Hello,

We build load locks that pass wafers from room air into vacuum tools. We need a small combined Pirani and piezo vacuum transducer for them. It tells our controller when the inner door may open onto vacuum, and when the chamber is level with the room so that the outer door may open. We expect to take 5,000 a year. It is a mid-priced instrument: cost matters, but leaks and false readings matter more.

Our ports are 1/4 inch male face seal fittings, thread 9/16-18. The mating half takes a 19.05 mm spanner and has its sealing bead on a 7.85 mm circle, 12.7 mm behind its mouth. We supply the metal gaskets (11.9 x 5.6 x 0.7 mm). The head must not turn while the joint is tightened, and the joint must be open to a helium leak test. The port alone carries the unit, so keep it under 220 g, 50 mm across and 100 mm high, with no more than 3 cm³ of gas space.

It should read from 1.3 x 10⁻⁵ mbar to 1.1 bar absolute in air and nitrogen, survive 2 bar absolute, work from 0 to 40 °C and stand an 85 °C bake with the power off.

Our cables end in a high-density 15-way D-sub socket. The unit needs the male plug with 4-40 posts 25.0 mm apart, holding the mated flanges 6.35 to 7.1 mm apart. We need RS232, an analog output, three changeover contacts and a status light, on 24 V and under 1.5 W. Fitters press the plug home with up to 50 N and may knock it sideways with 30 N.

Sensors do get fouled. Your workshop should be able to replace them without scrapping the head.

Regards

---

**What the port and the doors ask**

Two sensors must share one small port. The Pirani reads absolute pressure for the inner door. The piezo compares chamber with room for the outer door, so its back must see room air. The head hangs on a 1/4 inch fitting, which makes a sideways knock at the plug the worst mechanical load. The worst pressure load is 2 bar absolute. I size the seal as if all of that were a difference across it.

The plug's pin count settles itself: three changeover contacts take nine pins, and serial, supply and analog take two each. That makes fifteen.

**One seal for two sensors**

I buy both sensors on TO-5 headers. The first layout I consider gives each its own small O-ring, pressed down by the circuit board. At 25% squeeze I estimate 3.4 N per millimetre of ring. Two rings of 8 mm mean diameter would then push on the board with about 170 N, through every bake. FR4 creeps, and the seal would relax with it.

So both headers are epoxied into one steel housing, which three M2.5 screws pull metal to metal onto the base over a single 21 x 2 FKM ring. The groove is 1.5 deep, so the squeeze is 0.5/2 = 25% whatever the screw torque. It is 2.7 wide, so the cord fills 3.14/4.05 = 78% of it. Gas at 2 bar over the ring's 23 mm mean diameter gives 0.2 x 415 = 83 N, and the ring adds about 250 N. The most loaded of the three screws carries some 120 N, or 35 MPa in an M2.5, against 210 for even the softest stainless class, A2-50.

A metal ring would outgas less. At, say, 100 N/mm over 72 mm it needs 7 kN, or about 700 MPa on average in these screws. FKM stays, but its gas load counts against the lowest reading.

Below the housing is a cavity in the base, 19 across and 4.8 deep. Two 4 mm ducts lead from it to the sensors, 7.5 either side of the axis. The gland's bore reaches only 2.3 from the axis and the ducts start at 5.5, so a vent blast never points straight at a sensor.

**The nut, the stem and the weld**

The head must not turn, so the nut runs free on a separate gland. Its inner shoulder pushes the gland's 12.65 collar. Loosened, the nut slides back 11 mm until it meets the base's boss. The 12 mm boss cannot enter the nut's 9.1 back bore. The bead then lies only 1.7 inside the mouth, where a fitter can see and change the gasket. More travel would add directly to the height. A 1.5 mm cross hole lets helium reach the gasket.

Collar and boss trap the nut between them, so gland and base cannot be one piece. Welding at the boss's outer end would be easy to reach, but it would leave a 19 mm slit between tube and bore open to the vacuum, feeding gas for hours. Instead the tube runs right through the base and ends flush with a thin lip inside the cavity. Tube wall and lip are both about 0.9, so they melt evenly, and the open cavity leaves 5.4 all round for the torch. The slit now opens to room air.

The stem is 6.35 outside with a 4.6 bore. A 30 N knock at the top of the posts acts 69.7 above the stem's root: 2,090 Nmm over a section modulus of 18.2 mm³ is 115 MPa, against about 205 for annealed 304. The 0.4 root fillet raises the 115 locally to some 215, just past yield, which ductile 304 bears in a single knock. The bore passes 12.1 x 0.46³ / (3.8 + 0.6) = 0.27 l/s in molecular flow.

**Three boards and a plug that sets its own height**

A single upright board, even at the brief's full 50 by 100 mm, would be at most about 47 x 34 mm: 1,600 mm² a side. Three 38.5 mm discs give nearly 3,500, and the plug solders straight to the top one. So the boards are stacked: sensor bridges and converter at the bottom, processor and outputs in the middle, supply, relays and plug on top. Pin headers link them, with no wires.

The cable's forces should go into the can. The plug's flange is clamped under the can's top by the jack posts, and the can stands on the base's lip, held by three M2 screws. The same metal earths the plug's shell. Top, washer and post add up to 0.6 + 0.6 + 5.7 = 6.9 between mated flanges.

If the top board were also screwed to the stack, any height error would bend it. I estimate 0.35 mm of scatter. So it rests on the shoulders of three guide pillars during assembly, and the posts then draw it up 0.4. The upper link's pins still sit 3.4 deep in their sockets.

The sensor board stands 1.8 clear of the housing. Room air enters the can round the light and reaches the piezo's vent through a hole in this board. Notches leave the clamp screws reachable, so housing, cells and sensor board lift out as one module.

**Making 5,000 a year**

Base, gland and housing are 304, turned from bar and passivated. Pockets and stands are milled. All tapped holes stay outside the seal. The nut is 316 hexagon bar, with silver on thread and shoulder against galling. The guide pillars are 303 hexagon bar.

The can is drawn from 0.6 mm 304. Turning it would cut 47 cm³ of bar down to little over 3. Its blank is about 86 across, 2.1 times the can, so it takes two draws. Holes come afterwards, placed from the ground rim. The labels are die-cut polyester. The boards are 1.6 mm FR4, etched, populated and soldered. Sensors, plug, posts, washers, light, links, plain pillars, screws and O-ring are bought. Every ring, spares included, is baked in vacuum at 150 °C for 24 hours, below the 200 °C that FKM stands, then kept in a sealed bag until it is fitted.

**Order of assembly**

The nut goes over the gland, then the base. Weld and leak test. Epoxy the cells into the housing, lay in the baked ring, screw down and test again. Fit sensor board and pillars, and only then solder the cells' leads, so that tightening cannot strain them. Processor board, guide pillars and relay board follow, then the can and its screws, the top label, washers and posts, and last the side label.

**Check against the brief**

- Port sizes, free-turning nut, helium access: met. The nut's friction on the collar may still turn the head, and the base has no flats to hold it by: add flats, or show by test that a hand is enough.
- Size: met, 41.2 across label and screw heads, 90.3 high over the posts, of 50 and 100.
- Mass: met. About 20 cm³ of steel is 160 g; boards, plug and small parts bring it to about 190 g of 220.
- Gas space: met. Bore 0.63, cavity 1.28, ducts and pockets 0.1: 2.0 cm³ of 3.
- 2 bar: met in the screws, 35 MPa against 210, once a tightening torque is set that preloads each above 120 N; epoxy joints, weld and sensors to be proof tested.
- Range: to be tested. Gas from an unbaked O-ring may hold the cells some 5 x 10⁻⁶ mbar above the chamber, over a third of the lowest reading asked for. That error stays open. False readings matter more than cost here, so every ring, spares included, is baked in vacuum before it is fitted, at the cost of oven time. Room air still seeps through the rubber, and the range test must show how much of the error is left. If it is too much, a metal ring with larger screws must replace the rubber.
- Working temperature and 85 °C bake: to be tested.
- Plug, posts, 6.9 flange gap: met as drawn, within 6.35 to 7.1. Top, washer and post may together run only 0.2 over, so their tolerances must be set.
- Signals and status light: pins, board area and light provided; the circuits, relays included, aren't in the model yet and have to be designed, then tested.
- Power: budget 1.2 W, to be measured.
- 50 N on the plug: to be tested. A plain disc of the can's bore and thickness, clamped at its edge, would sink about 0.1 mm, but the plug's opening weakens the real one.
- 30 N sideways: one knock at the posts is met in the stem, 115 MPa against 205; repeated knocks aren't shown, and fatigue at the root fillet has to be worked out; whether weld and gasket stay tight is to be tested. The stem is the weak spot, and a heavy cable needs its own support.
- Sensor replacement: met, as one module with a new, baked O-ring.
- Cost: not costed.

design.py (build123d, millimetres) builds the pieces and their assembly, and ends with product, the parts list, where each made piece names the folder of its shop programs. Its other words: bodies: what moves as one, the first standing still; joins: how the copies of a body hold; joints: a tree, each at 0 in the pose drawn; holds_by: the pair that keeps a setting, or hand, or load; flexible: thin and springy; stops: copies that meet at the end of a range; order: each copy with the way it comes from, and how far; show: about six seconds of the product at work; stands: false if it is held, hung or bolted down; mounted: what a wall, door or bench holds; part_of: the larger machine; yearly: how many are made in a year; spec: the ratings, loads, sizes and flows of such a product.

FILE: design.py
"""Pirani-piezo load lock vacuum transducer with a 1/4 female face seal."""
from math import cos, degrees, radians, sin, tan

from build123d import *


# Nut: face seal 1/4 female, thread 9/16-18 UNF; heights from its mouth
NUT_FLATS, NUT_CORNERS, NUT_H, NUT_TURN = 19.05, 21.5, 20.6, -36
NUT_HEX_H, NUT_CONE_H, NUT_COLLAR_D, NUT_EDGE = 16.8, 17.4, 17.8, 0.4
NUT_BEVEL = (NUT_CORNERS - NUT_FLATS) / 2 * tan(radians(30))
NUT_THREAD, NUT_PITCH, NUT_THREAD_L, NUT_MOUTH_D = 14.29, 1.411, 11, 15
NUT_BORE, NUT_BACK_BORE = 12.9, 9.1
NUT_LEAD, NECK_LEAD, LEAD_ANGLE = 0.5, 0.3, 20  # cones that lead the back bore onto the gland's neck
LEAK_D, LEAK_Z, LEAK_TURN = 1.5, 12.5, 150  # leak test hole at the gasket

# Gland: face seal 1/4; heights from the bead's tip
BEAD_Z, BEAD_D, BEAD_H, BEAD_W = 12.7, 7.85, 0.4, 1.6
HEAD_D, HEAD_H, COLLAR_D, COLLAR_H = 11.4, 3.2, 12.65, 4.8
NECK_D, NECK_H = 8.9, NUT_H - BEAD_Z
NECK_LEAD_H = NECK_LEAD / tan(radians(LEAD_ANGLE))
TUBE_D, BORE_D, ROOT_R, NUT_TRAVEL = 6.35, 4.6, 0.4, 11
GLAND_L = 38  # the tube passes through the base and is welded on the vacuum side

# Can and labels
CAN_D, CAN_H, CAN_R, WALL, TOP_Z = 41, 35.5, 2.5, 0.6, 84
CAN_SCREW_UP, CAN_SCREW_HEAD, CAN_SCREW_RIM = 3.5, 3, 0.1  # small countersunk heads clamp the wall to the base and earth it
CAN_SCREW, CAN_SCREW_PITCH, CAN_SCREW_L, CAN_SCREW_HOLE = 2, 0.4, 4, 2.2
CAN_SCREW_CONE = (CAN_SCREW_HEAD - CAN_SCREW) / 2
CAN_SCREW_WAYS = [(-1, 0), (1, 0), (0, 1)]
LED_D, LED_Y, LED_PROUD, LED_HOLE, LED_PITCH = 3, -14, 2.1, 3.3, 2.54
LABEL_T, TOP_LABEL_D = 0.1, 36
WINDOW_HALF = [(8, -5.6, 3), (15, -1.8, 2), (15, 1.8, 2), (8, 5.6, 3)]  # x, y, radius: round plug and posts
LABEL_WINDOW = WINDOW_HALF + [(-x, -y, radius) for x, y, radius in WINDOW_HALF]
SIDE_LABEL_W, SIDE_LABEL_Z = 14, 69
SIDE_LABEL_L, SIDE_LABEL_R = 72, 1

# Base: depths from its top face, the deck
STEP_D, STEP_H, STEP_EDGE = CAN_D - 2 * WALL - 0.1, 5.5, 0.5
DECK_Z = TOP_Z - CAN_H + STEP_H
BASE_H = DECK_Z - NUT_H - NUT_TRAVEL
LIP_H, LIP_R, LIP_EDGE = 1.3, 1, 0.2  # the can's rim stands on the lip
BOSS_D, BOSS_EDGE = 12, 0.5
RING_UP, RING_D, RING_DEEP = 5, 1.5, 0.3  # round groove in the boss
CONE_D, CONE_H, TUBE_HOLE = 24, 6, 6.4
WELD_LIP_D, WELD_LIP_H, WELD_DEEP = 8.2, 1.5, DECK_Z - BEAD_Z - GLAND_L  # a lip as thin as the tube and flush with its end
CAVITY_D, CAVITY_DEEP = 19, WELD_DEEP + WELD_LIP_H
ORING_ID, CORD, GROOVE_W, GROOVE_DEEP = 21, 2, 2.7, 1.5
SCREW, SCREW_PITCH, SCREW_HOLE, CLAMP_L, HOLE_CIRCLE = 2.5, 0.45, 2.7, 6, 32
CLAMP_TURNS, PILLAR_TURNS = (35, 145, 270), (90, 210, 330)  # uneven clamp screws: the housing fits one way only
CLAMPS, PILLARS = [[(HOLE_CIRCLE / 2 * cos(radians(turn)), HOLE_CIRCLE / 2 * sin(radians(turn))) for turn in turns]
                   for turns in (CLAMP_TURNS, PILLAR_TURNS)]
SIDE_HOLES = [((x * STEP_D / 2, y * STEP_D / 2, CAN_SCREW_UP - STEP_H), (-x, -y, 0)) for x, y in CAN_SCREW_WAYS]
CAN_HOLES = [((x * CAN_D / 2, y * CAN_D / 2, CAN_SCREW_UP - CAN_H), (-x, -y, 0)) for x, y in CAN_SCREW_WAYS]
TAP_DEEP, CORE_DEEP, TIP_EDGE, POINT = 4, 5, 0.3, tan(radians(31))

# Sensor cells on TO-5 headers, dies downward, and their housing; heights from its seal face
CELL_Y = 7.5  # Pirani in front, piezo behind
CELLS = [(0, -CELL_Y), (0, CELL_Y)]
CELL_D, CELL_H, CELL_FLANGE_D, CELL_FLANGE_T, TAB, TAB_TURN = 7.7, 1.3, 9.1, 0.3, 0.8, 45
CELL_PIN_CIRCLE, CELL_PIN_D, CELL_PIN_HOLE, VENT_D = 5.08, 0.45, 0.7, 1
HOUSING_D, HOUSING_H, HOUSING_EDGE, STAND_D = 37.5, 3.4, 0.2, 5
DUCT_D, FLOOR_H, POCKET_D, LEDGE_H, RECESS_D = 4, 0.8, 7.9, 3, 9.6  # the recess takes the largest TO-5 flange, 9.4
KEY_W, KEY_L = 1, 6  # slot for the index tab

# Plug: D-sub shell size E, 15 pins high density; 4-40 UNC jack posts hold the mated flanges 6.9 apart (6.35 to 7.1 allowed)
SHELL_L, SHELL_W, SHELL_R, SHELL_H, SHELL_T, SHELL_SLOPE = 17.7, 9.2, 2.8, 6, 0.4, 10
CUTOUT_GAP, DIMPLE_PITCH, DIMPLE_Z, DIMPLE_L, DIMPLE_W = 0.3, 3.7, 3.4, 3.7, 1.8
FLANGE_L, FLANGE_W, FLANGE_T, PLUG_BACK = 30.8, 12.5, 0.8, 6
PIN_PITCH, ROW_PITCH, PIN_1_X = 2.29, 1.98, 4.315
PLUG_PINS = [(PIN_1_X - PIN_PITCH * (n - row % 2 / 2), ROW_PITCH * (row - 1)) for row in range(3) for n in range(5)]
POST_X, POST_FLATS, POST_H, POST_STUD, POST_THREAD, POST_PITCH = 12.5, 4.75, 5.7, 4.8, 2.85, 0.635
POSTS = [(-POST_X, 0), (POST_X, 0)]
POST_HOLE, POST_TURN, WASHER_D, WASHER_BORE, WASHER_T = 3.3, -40, 4.8, 3.1, 0.6

# Board stack, linked by pin headers with no wires
BOARD_D, BOARD_T, NOTCH_W = 38.5, 1.6, 5.2
PILLAR_FLATS, PILLAR_H, PILLAR_STUD, PILLAR_TAP = 4, 6.5, 5, 4.5
GUIDE_D, GUIDE_H, GUIDE_TIP, GUIDE_THREAD_L = 2.4, 5, 0.6, 4
LIFT = 0.4  # the jack posts draw the relay board this far up its guide pillars, which takes the scatter of the stack
LINK_PITCH, LINK_PINS, LINK_PIN, LINK_PIN_L, LINK_HOLE, SOCKET_H, HEADER_H = 2, 5, 0.5, 4, 0.8, 4.3, 2
LOWER_LINK, UPPER_LINK = (15, 0, 90), (0, -8.5, 0)  # x, y, turn
PLUG_Z = TOP_Z - WALL
RELAY_Z = PLUG_Z - PLUG_BACK - BOARD_T
PROCESSOR_Z = RELAY_Z - LIFT - PILLAR_H - BOARD_T
SENSOR_Z = PROCESSOR_Z - PILLAR_H - BOARD_T
CELL_Z, STAND_H = DECK_Z + LEDGE_H - CELL_H, SENSOR_Z - DECK_Z
TAIL = BOARD_T + 0.8  # leads through a board

UP = (Align.CENTER, Align.CENTER, Align.MIN)
DOWN = (Align.CENTER, Align.CENTER, Align.MAX)


def d_corners(grow):
    """Corners (x, y, radius) of the plug's D, grown all round; its wide side is in front."""
    slope, y = radians(SHELL_SLOPE), SHELL_W / 2 + grow
    waist = SHELL_L / 2 - SHELL_R - (SHELL_W / 2 - SHELL_R) * tan(slope) + (SHELL_R + grow) / cos(slope)
    return [(sx * (waist - sy * y * tan(slope)), sy * y, SHELL_R + grow) for sx, sy in ((-1, -1), (1, -1), (1, 1), (-1, 1))]


def rounded(corners):
    with BuildSketch() as outline:
        Polygon(*[corner[:2] for corner in corners], align=None)
        for x, y, radius in corners:
            fillet(outline.vertices().sort_by_distance((x, y))[0], radius)
    return outline.sketch


def d_shape(grow):
    return rounded(d_corners(grow))


def tapped(d, pitch):
    """A blind thread with its core hole and drill point, from z = 0 down."""
    core = (d - pitch) / 2
    with BuildPart() as hole:
        with BuildSketch(Plane.XZ):
            Polygon((0, 0), (0, -CORE_DEEP - POINT * core), (core, -CORE_DEEP), (core, 0), align=None)
        revolve()
        Cylinder(d / 2, TAP_DEEP, align=DOWN)
    return hole.part


def mouths(holes):
    return [(-Plane(at, z_dir=along)).location for at, along in holes]


def make_nut():
    with BuildPart() as nut:
        with BuildSketch(Plane.XZ) as section:
            Polygon((0, 0), (NUT_FLATS / 2, 0), (NUT_CORNERS / 2, NUT_BEVEL), (NUT_CORNERS / 2, NUT_HEX_H),
                    (NUT_COLLAR_D / 2, NUT_CONE_H), (NUT_COLLAR_D / 2, NUT_H), (0, NUT_H), align=None)
            fillet(section.vertices().group_by(Axis.Y)[-1].sort_by(Axis.X)[-1], NUT_EDGE)
        revolve()
        with BuildSketch():
            RegularPolygon(NUT_FLATS / 2, 6, major_radius=False)
        extrude(amount=NUT_H, mode=Mode.INTERSECT)
        with Locations(-Plane.XY):
            CounterBoreHole(NUT_BACK_BORE / 2, NUT_BORE / 2, BEAD_Z + COLLAR_H)
            CounterSinkHole(NUT_THREAD / 2, NUT_MOUTH_D / 2, NUT_THREAD_L, 90)
        with Locations(-Plane.XY.offset(BEAD_Z + COLLAR_H)):
            CounterSinkHole(NUT_BACK_BORE / 2, NUT_BACK_BORE / 2 + NUT_LEAD, counter_sink_angle=2 * LEAD_ANGLE)
        with Locations(Pos(0, 0, LEAK_Z) * Rot(0, 0, LEAK_TURN) * Rot(0, 90, 0)):
            Cylinder(LEAK_D / 2, NUT_FLATS, align=UP, mode=Mode.SUBTRACT)
    return nut.part


def make_gland():
    inner, outer = ((BEAD_D - BEAD_W) / 2, BEAD_H), ((BEAD_D + BEAD_W) / 2, BEAD_H)
    with BuildPart() as gland:
        with BuildSketch(Plane.XZ) as section:
            with BuildLine():
                ThreePointArc(inner, (BEAD_D / 2, 0), outer)
                Polyline(outer, (HEAD_D / 2, BEAD_H), (HEAD_D / 2, HEAD_H), (COLLAR_D / 2, HEAD_H),
                         (COLLAR_D / 2, COLLAR_H), (NECK_D / 2, COLLAR_H), (NECK_D / 2, NECK_H - NECK_LEAD_H),
                         (NECK_D / 2 - NECK_LEAD, NECK_H), (TUBE_D / 2, NECK_H),
                         (TUBE_D / 2, GLAND_L), (BORE_D / 2, GLAND_L), (BORE_D / 2, BEAD_H), inner)
            make_face()
            fillet(section.vertices().sort_by_distance((TUBE_D / 2, NECK_H))[0], ROOT_R)
        revolve()
    return gland.part


def make_base():
    under = -STEP_H - LIP_H
    with BuildPart() as base:
        with BuildSketch(Plane.XZ) as section:
            Polygon((0, 0), (0, -BASE_H), (BOSS_D / 2, -BASE_H), (BOSS_D / 2, under - CONE_H), (CONE_D / 2, under),
                    (CAN_D / 2, under), (CAN_D / 2, -STEP_H), (STEP_D / 2, -STEP_H), (STEP_D / 2, 0), align=None)
            fillet(section.vertices().sort_by_distance((CAN_D / 2, under))[0], LIP_R)
            chamfer(section.vertices().sort_by_distance((CAN_D / 2, -STEP_H))[0], LIP_EDGE)
            chamfer(section.vertices().sort_by_distance((STEP_D / 2, 0))[0], STEP_EDGE)
            chamfer(section.vertices().sort_by_distance((BOSS_D / 2, -BASE_H))[0], BOSS_EDGE)
            with Locations(((BOSS_D + RING_D) / 2 - RING_DEEP, RING_UP - BASE_H)):
                Circle(RING_D / 2, mode=Mode.SUBTRACT)
        revolve()
        Hole(CAVITY_D / 2, CAVITY_DEEP)
        with Locations((0, 0, -CAVITY_DEEP)):
            Cylinder(WELD_LIP_D / 2, WELD_LIP_H, align=UP)
        Hole(TUBE_HOLE / 2)
        with BuildSketch():
            Circle(ORING_ID / 2 + GROOVE_W)
            Circle(ORING_ID / 2, mode=Mode.SUBTRACT)
        extrude(amount=-GROOVE_DEEP, mode=Mode.SUBTRACT)
        with Locations(*CLAMPS):
            add(tapped(SCREW, SCREW_PITCH), mode=Mode.SUBTRACT)
        with Locations(*mouths(SIDE_HOLES)):
            add(tapped(CAN_SCREW, CAN_SCREW_PITCH), mode=Mode.SUBTRACT)
    return base.part


def make_sensor_housing():
    """Shuts the cavity, screwed metal to metal on the deck; three stands carry the boards clear of the seal's load."""
    with BuildPart() as housing:
        Cylinder(HOUSING_D / 2, HOUSING_H, align=UP)
        chamfer(housing.edges().sort_by(Axis.Z)[0], HOUSING_EDGE)
        with Locations(*PILLARS):
            Cylinder(STAND_D / 2, STAND_H, align=UP)
            Hole(SCREW / 2)
        with Locations(*CLAMPS):
            Hole(SCREW_HOLE / 2)
        with Locations((0, 0, HOUSING_H)), Locations(*CELLS):
            CounterBoreHole(DUCT_D / 2, POCKET_D / 2, HOUSING_H - FLOOR_H)
        with BuildSketch(Plane.XY.offset(LEDGE_H)), Locations(*CELLS), PolarLocations(0, 1, TAB_TURN):
            Circle(RECESS_D / 2)
            SlotCenterPoint((KEY_L / 2, 0), (KEY_L, 0), KEY_W)
        extrude(amount=HOUSING_H - LEDGE_H, mode=Mode.SUBTRACT)
    return housing.part


def cell_pins(count, at):
    return [(at[0] + pin.position.X, at[1] + pin.position.Y) for pin in PolarLocations(CELL_PIN_CIRCLE / 2, count)]


def cell_header(pins):
    with BuildPart() as header:
        Cylinder(CELL_D / 2, CELL_H, align=UP)
        with BuildSketch(Plane.XY.offset(CELL_H)):
            Circle(CELL_FLANGE_D / 2)
            with PolarLocations(CELL_FLANGE_D / 2, 1, TAB_TURN):
                Rectangle(2 * TAB, TAB)
        extrude(amount=CELL_FLANGE_T)
        with Locations((0, 0, -0.3)), PolarLocations(CELL_PIN_CIRCLE / 2, pins):
            Cylinder(CELL_PIN_D / 2, 0.3 + SENSOR_Z - CELL_Z + TAIL, align=UP)
    return header.part


def make_pirani_cell():
    with BuildPart() as cell:
        add(cell_header(8))
        Box(2, 2, 0.5, align=DOWN)  # chip
        with Locations((0, 0, -0.5)):
            Box(1.4, 1.4, 0.5, align=DOWN)  # silicon cover, open to the gas at its sides
            Box(0.6, 1.4, 0.2, align=DOWN, mode=Mode.SUBTRACT)
    return cell.part


def make_piezo_cell():
    with BuildPart() as cell:
        add(cell_header(4))
        Box(2.4, 2.4, 0.6, align=DOWN)  # die; its diaphragm shuts the room air vent
        with Locations((0, 0, CELL_H + CELL_FLANGE_T)):
            Hole(VENT_D / 2, CELL_H + CELL_FLANGE_T + 0.3)
    return cell.part


def make_o_ring():
    with BuildPart() as ring:
        Torus((ORING_ID + CORD) / 2, CORD / 2)
    return ring.part


def make_can():
    with BuildPart() as can:
        Cylinder(CAN_D / 2, CAN_H, align=DOWN)
        fillet(can.edges().sort_by(Axis.Z)[-1], CAN_R)
        offset(amount=-WALL, openings=can.faces().sort_by(Axis.Z)[0])
        with BuildSketch():
            add(d_shape(CUTOUT_GAP))
            with Locations(*POSTS):
                Circle(POST_HOLE / 2)
            with Locations((0, LED_Y)):
                Circle(LED_HOLE / 2)
        extrude(amount=-WALL, mode=Mode.SUBTRACT)
        with Locations(*mouths(CAN_HOLES)):
            CounterSinkHole(CAN_SCREW_HOLE / 2, CAN_SCREW_HEAD / 2, 2 * WALL, 90)
    return can.part


def make_top_label():
    with BuildPart() as label:
        with BuildSketch():
            Circle(TOP_LABEL_D / 2)
            add(rounded(LABEL_WINDOW), mode=Mode.SUBTRACT)
            with Locations((0, LED_Y)):
                Circle(LED_HOLE / 2, mode=Mode.SUBTRACT)
        extrude(amount=LABEL_T)
    return label.part


def make_side_label():
    wrap = degrees(SIDE_LABEL_L / ((CAN_D + LABEL_T) / 2))
    with BuildPart() as label:
        with BuildSketch(Plane.XZ.rotated((0, 0, -90 - wrap / 2))), Locations(((CAN_D + LABEL_T) / 2, 0)):
            Rectangle(LABEL_T, SIDE_LABEL_W)
        revolve(revolution_arc=wrap)
        fillet(label.edges().sort_by(SortBy.LENGTH)[:4], SIDE_LABEL_R)
    return label.part


def link_place(link, z=0):
    return Pos(link[0], link[1], z) * Rot(0, 0, link[2])


def link_pins(link=(0, 0, 0)):
    """The pins of a two-row board link, in the order of their numbers."""
    return [link_place(link) * Pos((n - (LINK_PINS - 1) / 2) * LINK_PITCH, row * LINK_PITCH / 2)
            for n in range(LINK_PINS) for row in (1, -1)]


def board(*holes, notches=()):
    with BuildPart() as disc:
        with BuildSketch():
            Circle(BOARD_D / 2)
            for turn in notches:
                with PolarLocations(BOARD_D / 2, 1, turn):
                    SlotCenterToCenter(BOARD_D - HOLE_CIRCLE, NOTCH_W, mode=Mode.SUBTRACT)
        extrude(amount=BOARD_T)
        for d, places in [(SCREW_HOLE, PILLARS), *holes]:
            with Locations(*places):
                Hole(d / 2)
    return disc.part


def make_sensor_board():
    pins = cell_pins(8, CELLS[0]) + cell_pins(4, CELLS[1])
    return board((CELL_PIN_HOLE, pins), (VENT_D, CELLS[1:]), (LINK_HOLE, link_pins(LOWER_LINK)), notches=CLAMP_TURNS)


def make_processor_board():
    return board((LINK_HOLE, link_pins(LOWER_LINK) + link_pins(UPPER_LINK)))


def make_relay_board():
    legs = [(s * LED_PITCH / 2, LED_Y) for s in (-1, 1)]
    return board((1, PLUG_PINS), (3.2, POSTS), (0.9, legs), (LINK_HOLE, link_pins(UPPER_LINK)))


def make_link_socket():
    with BuildPart() as socket:
        Box(LINK_PINS * LINK_PITCH, 2 * LINK_PITCH, SOCKET_H, align=UP)
        with Locations(*link_pins()):
            Cylinder(LINK_PIN / 2, TAIL, align=DOWN)
            with Locations((0, 0, SOCKET_H)):
                Box(LINK_PIN, LINK_PIN, LINK_PIN_L, align=DOWN, mode=Mode.SUBTRACT)
    return socket.part


def make_link_header():
    with BuildPart() as header:
        Box(LINK_PINS * LINK_PITCH, 2 * LINK_PITCH, HEADER_H, align=DOWN)
        with Locations(*link_pins()), Locations((0, 0, TAIL)):
            Box(LINK_PIN, LINK_PIN, TAIL + HEADER_H + LINK_PIN_L, align=DOWN)
    return header.part


def make_plug_shell():
    with BuildPart() as shell:
        with BuildSketch():
            RectangleRounded(FLANGE_L, FLANGE_W, 1)
        extrude(amount=-FLANGE_T)
        extrude(d_shape(0), SHELL_H)
        fillet(shell.edges().group_by(Axis.Z)[-1], 0.25)
        extrude(d_shape(0), -4)
        extrude(d_shape(-SHELL_T), SHELL_H, both=True, mode=Mode.SUBTRACT)
        add(make_plug_insert(), mode=Mode.SUBTRACT)
        with Locations(*POSTS):  # threaded bushes, with solder pegs for the board
            Cylinder(2, PLUG_BACK, align=DOWN)
            Cylinder(1.5, PLUG_BACK + TAIL, align=DOWN)
            Hole(POST_THREAD / 2, POST_STUD)
        for wall in (Plane.XZ, Plane.XZ.rotated((0, 0, 180))):  # grounding dimples, pressed inward
            for inset, mode in ((SHELL_T, Mode.ADD), (0, Mode.SUBTRACT)):
                with BuildSketch(wall.offset(SHELL_W / 2 - inset)), Locations((0, DIMPLE_Z)), GridLocations(DIMPLE_PITCH, 0, 3, 1):
                    SlotOverall(DIMPLE_L, DIMPLE_W, rotation=90)
                extrude(amount=-0.2, taper=50, mode=mode)
    return shell.part


def make_plug_insert():
    with BuildPart() as insert:
        extrude(d_shape(-SHELL_T), -PLUG_BACK)
        extrude(Pos(0, 0, -FLANGE_T / 2) * d_shape(0), FLANGE_T / 4, both=True)  # rib, caught in the flange
        with Locations(*PLUG_PINS):
            Hole(0.38)
    return insert.part


def make_plug_pin():
    with BuildPart() as pin:
        with Locations((0, 0, SHELL_H - 0.6)):
            Cylinder(0.38, SHELL_H - 0.6 + PLUG_BACK + TAIL, align=DOWN)
        fillet(pin.edges().sort_by(Axis.Z)[-1], 0.3)
    return pin.part


def make_jack_post():
    with BuildPart() as post:
        Cylinder(POST_FLATS / 2 + 0.4, POST_H, align=UP)
        chamfer(post.edges().filter_by(GeomType.CIRCLE), 0.45)
        with BuildSketch():
            RegularPolygon(POST_FLATS / 2, 6, major_radius=False)
        extrude(amount=POST_H, mode=Mode.INTERSECT)
        Cylinder(POST_THREAD / 2, POST_STUD, align=DOWN)
        with Locations((0, 0, POST_H)):
            CounterSinkHole(POST_THREAD / 2, 1.7, POST_STUD, 90)
    return post.part


def make_lock_washer():
    with BuildPart() as washer:
        Cylinder(WASHER_D / 2, WASHER_T, align=UP)
        Hole(WASHER_BORE / 2)
        with Locations((0, WASHER_D / 2)):
            Box(0.3, WASHER_D, 2 * WASHER_T, mode=Mode.SUBTRACT)
    return washer.part


def make_led():
    """Origin at the tip of the dome; its spacer stands on the board, and the legs are cut to length."""
    height = LED_PROUD + WALL + PLUG_BACK
    with BuildPart() as led:
        with Locations((0, 0, -LED_D / 2)):
            Sphere(LED_D / 2)
            Cylinder(LED_D / 2, 3, align=DOWN)
        with Locations((0, 0, -height)):
            Cylinder(2, height - 4.2, align=UP)
            with GridLocations(LED_PITCH, 0, 2, 1):
                Box(0.5, 0.5, TAIL, align=DOWN)
    return led.part


def shank(d, length):
    with BuildPart() as stud:
        Cylinder(d / 2, length, align=DOWN)
        chamfer(stud.edges().sort_by(Axis.Z)[0], TIP_EDGE)
    return stud.part


def standoff():
    with BuildPart() as body:
        with BuildSketch():
            RegularPolygon(PILLAR_FLATS / 2, 6, major_radius=False)
        extrude(amount=PILLAR_H)
        add(shank(SCREW, PILLAR_STUD))
    return body.part


def make_pillar():
    with BuildPart() as pillar:
        add(standoff())
        with Locations((0, 0, PILLAR_H)):
            Hole(SCREW / 2, PILLAR_TAP)
    return pillar.part


def make_guide_pillar():
    """Its pin leads the relay board into the link; its shoulder keeps plug and LED upright while the can goes on."""
    with BuildPart() as pillar:
        add(standoff())
        Cylinder(GUIDE_D / 2, PILLAR_H + GUIDE_H, align=UP)
        chamfer(pillar.edges().sort_by(Axis.Z)[-1], GUIDE_TIP)
    return pillar.part


def make_clamp_screw():
    with BuildPart() as screw:
        add(shank(SCREW, CLAMP_L))
        Cylinder(2.25, SCREW, align=UP)
        fillet(screw.edges().sort_by(Axis.Z)[-1], 0.25)
        with BuildSketch(Plane.XY.offset(SCREW)):
            RegularPolygon(1, 6, major_radius=False)
        extrude(amount=-1.2, mode=Mode.SUBTRACT)
    return screw.part


def make_can_screw():
    """Origin at the wide end of the head's cone."""
    with BuildPart() as screw:
        add(shank(CAN_SCREW, CAN_SCREW_L - CAN_SCREW_RIM))
        Cone(CAN_SCREW / 2, CAN_SCREW_HEAD / 2, CAN_SCREW_CONE, align=DOWN)
        Cylinder(CAN_SCREW_HEAD / 2, CAN_SCREW_RIM, align=UP)
        for wing in (Plane.XZ, Plane.YZ):  # cross recess
            with BuildSketch(wing), Locations((0, CAN_SCREW_RIM)):
                Polygon((-0.9, 0), (-0.3, -0.8), (0.3, -0.8), (0.9, 0), align=None)
            extrude(amount=0.2, both=True, mode=Mode.SUBTRACT)
    return screw.part


if __name__ == "__main__":
    pillar, guide, pin = make_pillar(), make_guide_pillar(), make_plug_pin()
    socket, header, post, washer = make_link_socket(), make_link_header(), make_jack_post(), make_lock_washer()
    clamp_screw, can_screw = make_clamp_screw(), make_can_screw()
    assembly = Compound(children=[
        Pos(0, 0, DECK_Z) * make_base(),  # Base-1
        Pos(0, 0, BEAD_Z) * make_gland(),  # Gland-1
        Rot(0, 0, NUT_TURN) * make_nut(),  # Nut-1
        Pos(0, 0, DECK_Z - GROOVE_DEEP / 2) * make_o_ring(),  # O-ring-1
        Pos(0, 0, DECK_Z) * make_sensor_housing(),  # Sensor housing-1
        Pos(*CELLS[0], CELL_Z) * make_pirani_cell(),  # Pirani sensor-1
        Pos(*CELLS[1], CELL_Z) * make_piezo_cell(),  # Piezo sensor-1
        *[Pos(x, y, DECK_Z + HOUSING_H) * clamp_screw for x, y in CLAMPS],  # Clamp screw
        Pos(0, 0, SENSOR_Z) * make_sensor_board(),  # Sensor board-1
        *[Pos(x, y, SENSOR_Z + BOARD_T) * pillar for x, y in PILLARS],  # Pillar
        link_place(LOWER_LINK, SENSOR_Z + BOARD_T) * socket,  # Link socket-1
        link_place(LOWER_LINK, PROCESSOR_Z) * header,  # Link header-1
        Pos(0, 0, PROCESSOR_Z) * make_processor_board(),  # Processor board-1
        *[Pos(x, y, PROCESSOR_Z + BOARD_T) * guide for x, y in PILLARS],  # Guide pillar
        link_place(UPPER_LINK, PROCESSOR_Z + BOARD_T) * socket,  # Link socket-2
        link_place(UPPER_LINK, RELAY_Z) * header,  # Link header-2
        Pos(0, 0, RELAY_Z) * make_relay_board(),  # Relay board-1
        Pos(0, 0, PLUG_Z) * make_plug_shell(),  # Plug shell-1
        Pos(0, 0, PLUG_Z) * make_plug_insert(),  # Plug insert-1
        *[Pos(x, y, PLUG_Z) * pin for x, y in PLUG_PINS],  # Plug pin
        Pos(0, LED_Y, TOP_Z + LED_PROUD) * make_led(),  # LED-1
        Pos(0, 0, TOP_Z) * make_can(),  # Can-1
        *[Pos(0, 0, TOP_Z) * mouth * can_screw for mouth in mouths(CAN_HOLES)],  # Can screw
        *[Pos(x, y, TOP_Z) * washer for x, y in POSTS],  # Lock washer
        *[Pos(x, y, TOP_Z + WASHER_T) * Rot(0, 0, POST_TURN) * post for x, y in POSTS],  # Jack post
        Pos(0, 0, TOP_Z) * make_top_label(),  # Top label-1
        Pos(0, 0, SIDE_LABEL_Z) * make_side_label(),  # Side label-1
    ])


def thread(male, d, pitch, z0, z1, at=(0, 0)):
    return {"male": male, "d": d, "pitch": pitch, "from": [*at, z0], "to": [*at, z1]}


def copies(name, count):
    return [f"{name}-{n + 1}" for n in range(count)]


def put(*names, way=(0, 0, 1), travel=15):
    return {"put": names, "from": way, "travel": travel}


BELOW = (0, 0, -1)
PLUG = "D-sub plug, 15 pins high density, upright, with 4-40 bushes"

product = {
    "name": "Pirani-piezo load lock vacuum transducer",
    "yearly": 5000,
    "pieces": {
        "Base": {"folder": "base", "material": "stainless steel 304", "finish": "stainless steel"},
        "Gland": {"folder": "gland", "material": "stainless steel 304", "finish": "stainless steel"},
        "Nut": {"folder": "nut", "material": "stainless steel 316", "finish": "stainless steel",
                "threads": [thread(False, NUT_THREAD, NUT_PITCH, 0, NUT_THREAD_L)]},
        "Sensor housing": {"folder": "sensor_housing", "material": "stainless steel 304", "finish": "stainless steel"},
        "Can": {"folder": "can", "material": "stainless steel 304", "finish": "brushed stainless steel"},
        "Sensor board": {"folder": "sensor_board", "material": "FR4"},
        "Processor board": {"folder": "processor_board", "material": "FR4"},
        "Relay board": {"folder": "relay_board", "material": "FR4"},
        "Top label": {"folder": "top_label", "material": "PET", "finish": "white plastic"},
        "Side label": {"folder": "side_label", "material": "PET", "finish": "white plastic", "flexible": True},
        "Pirani sensor": {"bought": "MEMS Pirani sensor on an 8-pin TO-5 header, 200 ohm, 0.01 W", "finish": "gold", "grams": 0.7},
        "Piezo sensor": {"bought": "piezoresistive differential pressure sensor on a vented TO-5 header, 1 bar, 0.003 W",
                         "finish": "gold", "grams": 0.7},
        "O-ring": {"bought": f"ORING {ORING_ID}x{CORD}", "material": "rubber FKM"},  # drawn unsqueezed
        "Pillar": {"bought": f"hexagon standoff M{SCREW} x {PILLAR_H}, male-female", "material": "brass", "finish": "nickel",
                   "threads": [thread(True, SCREW, SCREW_PITCH, 0, -PILLAR_STUD),
                               thread(False, SCREW, SCREW_PITCH, PILLAR_H, PILLAR_H - PILLAR_TAP)]},
        "Guide pillar": {"folder": "guide_pillar", "material": "stainless steel 303", "finish": "stainless steel",
                         "threads": [thread(True, SCREW, SCREW_PITCH, GUIDE_THREAD_L - PILLAR_STUD, -PILLAR_STUD)]},
        "Clamp screw": {"bought": f"ISO4762 M{SCREW}x{CLAMP_L}", "finish": "stainless steel"},
        "Can screw": {"bought": f"countersunk screw M{CAN_SCREW}x{CAN_SCREW_L}, small head to JCIS 10-70", "finish": "stainless steel",
                      "threads": [thread(True, CAN_SCREW, CAN_SCREW_PITCH, -CAN_SCREW_CONE, CAN_SCREW_RIM - CAN_SCREW_L)]},
        "Link socket": {"bought": "board socket 2 x 5, 2.0 pitch", "finish": "black plastic", "grams": 0.4},
        "Link header": {"bought": "pin header 2 x 5, 2.0 pitch", "finish": "black plastic", "grams": 0.3},
        "Plug shell": {"bought": PLUG, "finish": "nickel", "grams": 5,
                       "threads": [thread(False, POST_THREAD, POST_PITCH, 0, -POST_STUD, at) for at in POSTS]},
        "Plug insert": {"bought": PLUG, "finish": "black plastic", "grams": 1},
        "Plug pin": {"bought": PLUG, "finish": "gold", "grams": 0.05},
        "Jack post": {"bought": "D-sub jack post 4-40 UNC", "finish": "nickel", "grams": 0.9,
                      "threads": [thread(True, POST_THREAD, POST_PITCH, 0, -POST_STUD),
                                  thread(False, POST_THREAD, POST_PITCH, POST_H, POST_H - POST_STUD)]},
        "Lock washer": {"bought": "split lock washer No. 4", "finish": "stainless steel", "grams": 0.05},
        "LED": {"bought": "LED lamp 3 mm on a spacer, green, milky lens, 2 V 5 mA", "finish": "#c4c8dc plastic", "grams": 0.15},
    },
    "bodies": {"head": ["Base-1"], "nut": ["Nut-1"]},
    "joins": [
        ["Gland-1", "Base-1", "weld"],  # TIG edge weld of tube end and lip, inside the cavity
        *[[name, "Sensor housing-1", "glue"] for name in ("Pirani sensor-1", "Piezo sensor-1")],  # low-outgassing epoxy
        *[[name, "Sensor board-1", "solder"] for name in ("Pirani sensor-1", "Piezo sensor-1", "Link socket-1")],
        *[[name, "Processor board-1", "solder"] for name in ("Link header-1", "Link socket-2")],
        *[[name, "Relay board-1", "solder"] for name in ("Link header-2", "LED-1", "Plug shell-1", *copies("Plug pin", 15))],
        *[[name, "Base-1", "glue"] for name in copies("Clamp screw", 3)],  # thread locker
        *[[name, "Sensor housing-1", "glue"] for name in copies("Pillar", 3)],  # thread locker: they stay when a guide pillar is undone
        ["Top label-1", "Can-1", "glue"],  # self-adhesive
        ["Side label-1", "Can-1", "glue"],
    ],
    "joints": [{"name": "nut", "type": "turn-slide", "on": "head", "moves": "nut", "at": [0, 0, NUT_H], "axis": [0, 0, 1],
                "range": [0, NUT_TRAVEL], "holds_by": "hand"}],  # once tight, friction in the chamber's male thread holds it
    "stops": [{"joint": "nut.slide", "at": 0, "between": ["Nut-1", "Gland-1"]},
              {"joint": "nut.slide", "at": NUT_TRAVEL, "between": ["Nut-1", "Base-1"]}],
    "order": [
        {"put": ["Gland-1"]}, put("Nut-1", travel=35), put("Base-1"),
        {"group": "cells", "steps": [{"put": ["Sensor housing-1"]}, put("Pirani sensor-1", "Piezo sensor-1")]},
        put("O-ring-1"), put("@cells"), put(*copies("Clamp screw", 3)),
        {"group": "sensors", "steps": [{"put": ["Sensor board-1"]}, put("Link socket-1")]},
        put("@sensors"), put(*copies("Pillar", 3)),  # the cells' leads are soldered once the pillars are tight
        {"group": "processor", "steps": [{"put": ["Processor board-1"]}, put("Link header-1", way=BELOW), put("Link socket-2")]},
        put("@processor"), put(*copies("Guide pillar", 3)),
        {"group": "relays", "steps": [{"put": ["Relay board-1"]}, put("Link header-2", way=BELOW),
                                      put("Plug shell-1", "Plug insert-1", *copies("Plug pin", 15)), put("LED-1")]},
        put("@relays"), put("Can-1", travel=45),
        *[put(name, way=(x, y, 0)) for name, (x, y) in zip(copies("Can screw", 3), CAN_SCREW_WAYS)],
        put("Top label-1"), put(*copies("Lock washer", 2)), put(*copies("Jack post", 2)),
        put("Side label-1", way=(0, -1, 0), travel=40),
    ],
    "show": [{"move": {"nut.slide": NUT_TRAVEL}, "seconds": 1.2},
             {"move": {"nut.slide": 5 * NUT_PITCH}, "seconds": 0.6},
             {"move": {"nut.slide": 0, "nut.turn": -5 * 360}, "seconds": 3},
             {"light": True, "seconds": 1.5}],
    "stands": False, "mounted": ["Gland-1"], "part_of": "load lock",  # the nut clamps the gland to the chamber's gasket
    "spec": {
        "size": [CAN_D, CAN_D, TOP_Z + WASHER_T + POST_H], "grams": 180,
        "mates": [["Gland-1", "face seal 1/4 female", [0, 0, BEAD_Z], BELOW]],
        "vacuum": ["Gland-1", "Base-1", "Sensor housing-1"],
        "wetted": ["Gland-1", "Base-1", "Sensor housing-1", "Pirani sensor-1", "Piezo sensor-1", "O-ring-1"],
        "meets": ["air", "N2"], "mbar": 1.3e-5, "bar": 2, "bake_c": 85, "range_c": [0, 40],  # pressures are absolute
        "volts": 24, "watts": 1.2,  # any supply from 9 to 30 V
        # Both ducts end blind at their sensors: gas only fills and leaves them
        "flows": [{"of": "nitrogen", "bar": 1, "in": [0, 0, BEAD_Z + 1], "out": [x, y, DECK_Z + FLOOR_H / 2], "bore": 2} for x, y in CELLS],
        "loads": [{"in": "Base-1", "bar": 2}, {"on": "Plug shell-1", "newtons": 50, "way": BELOW}],
    },
}
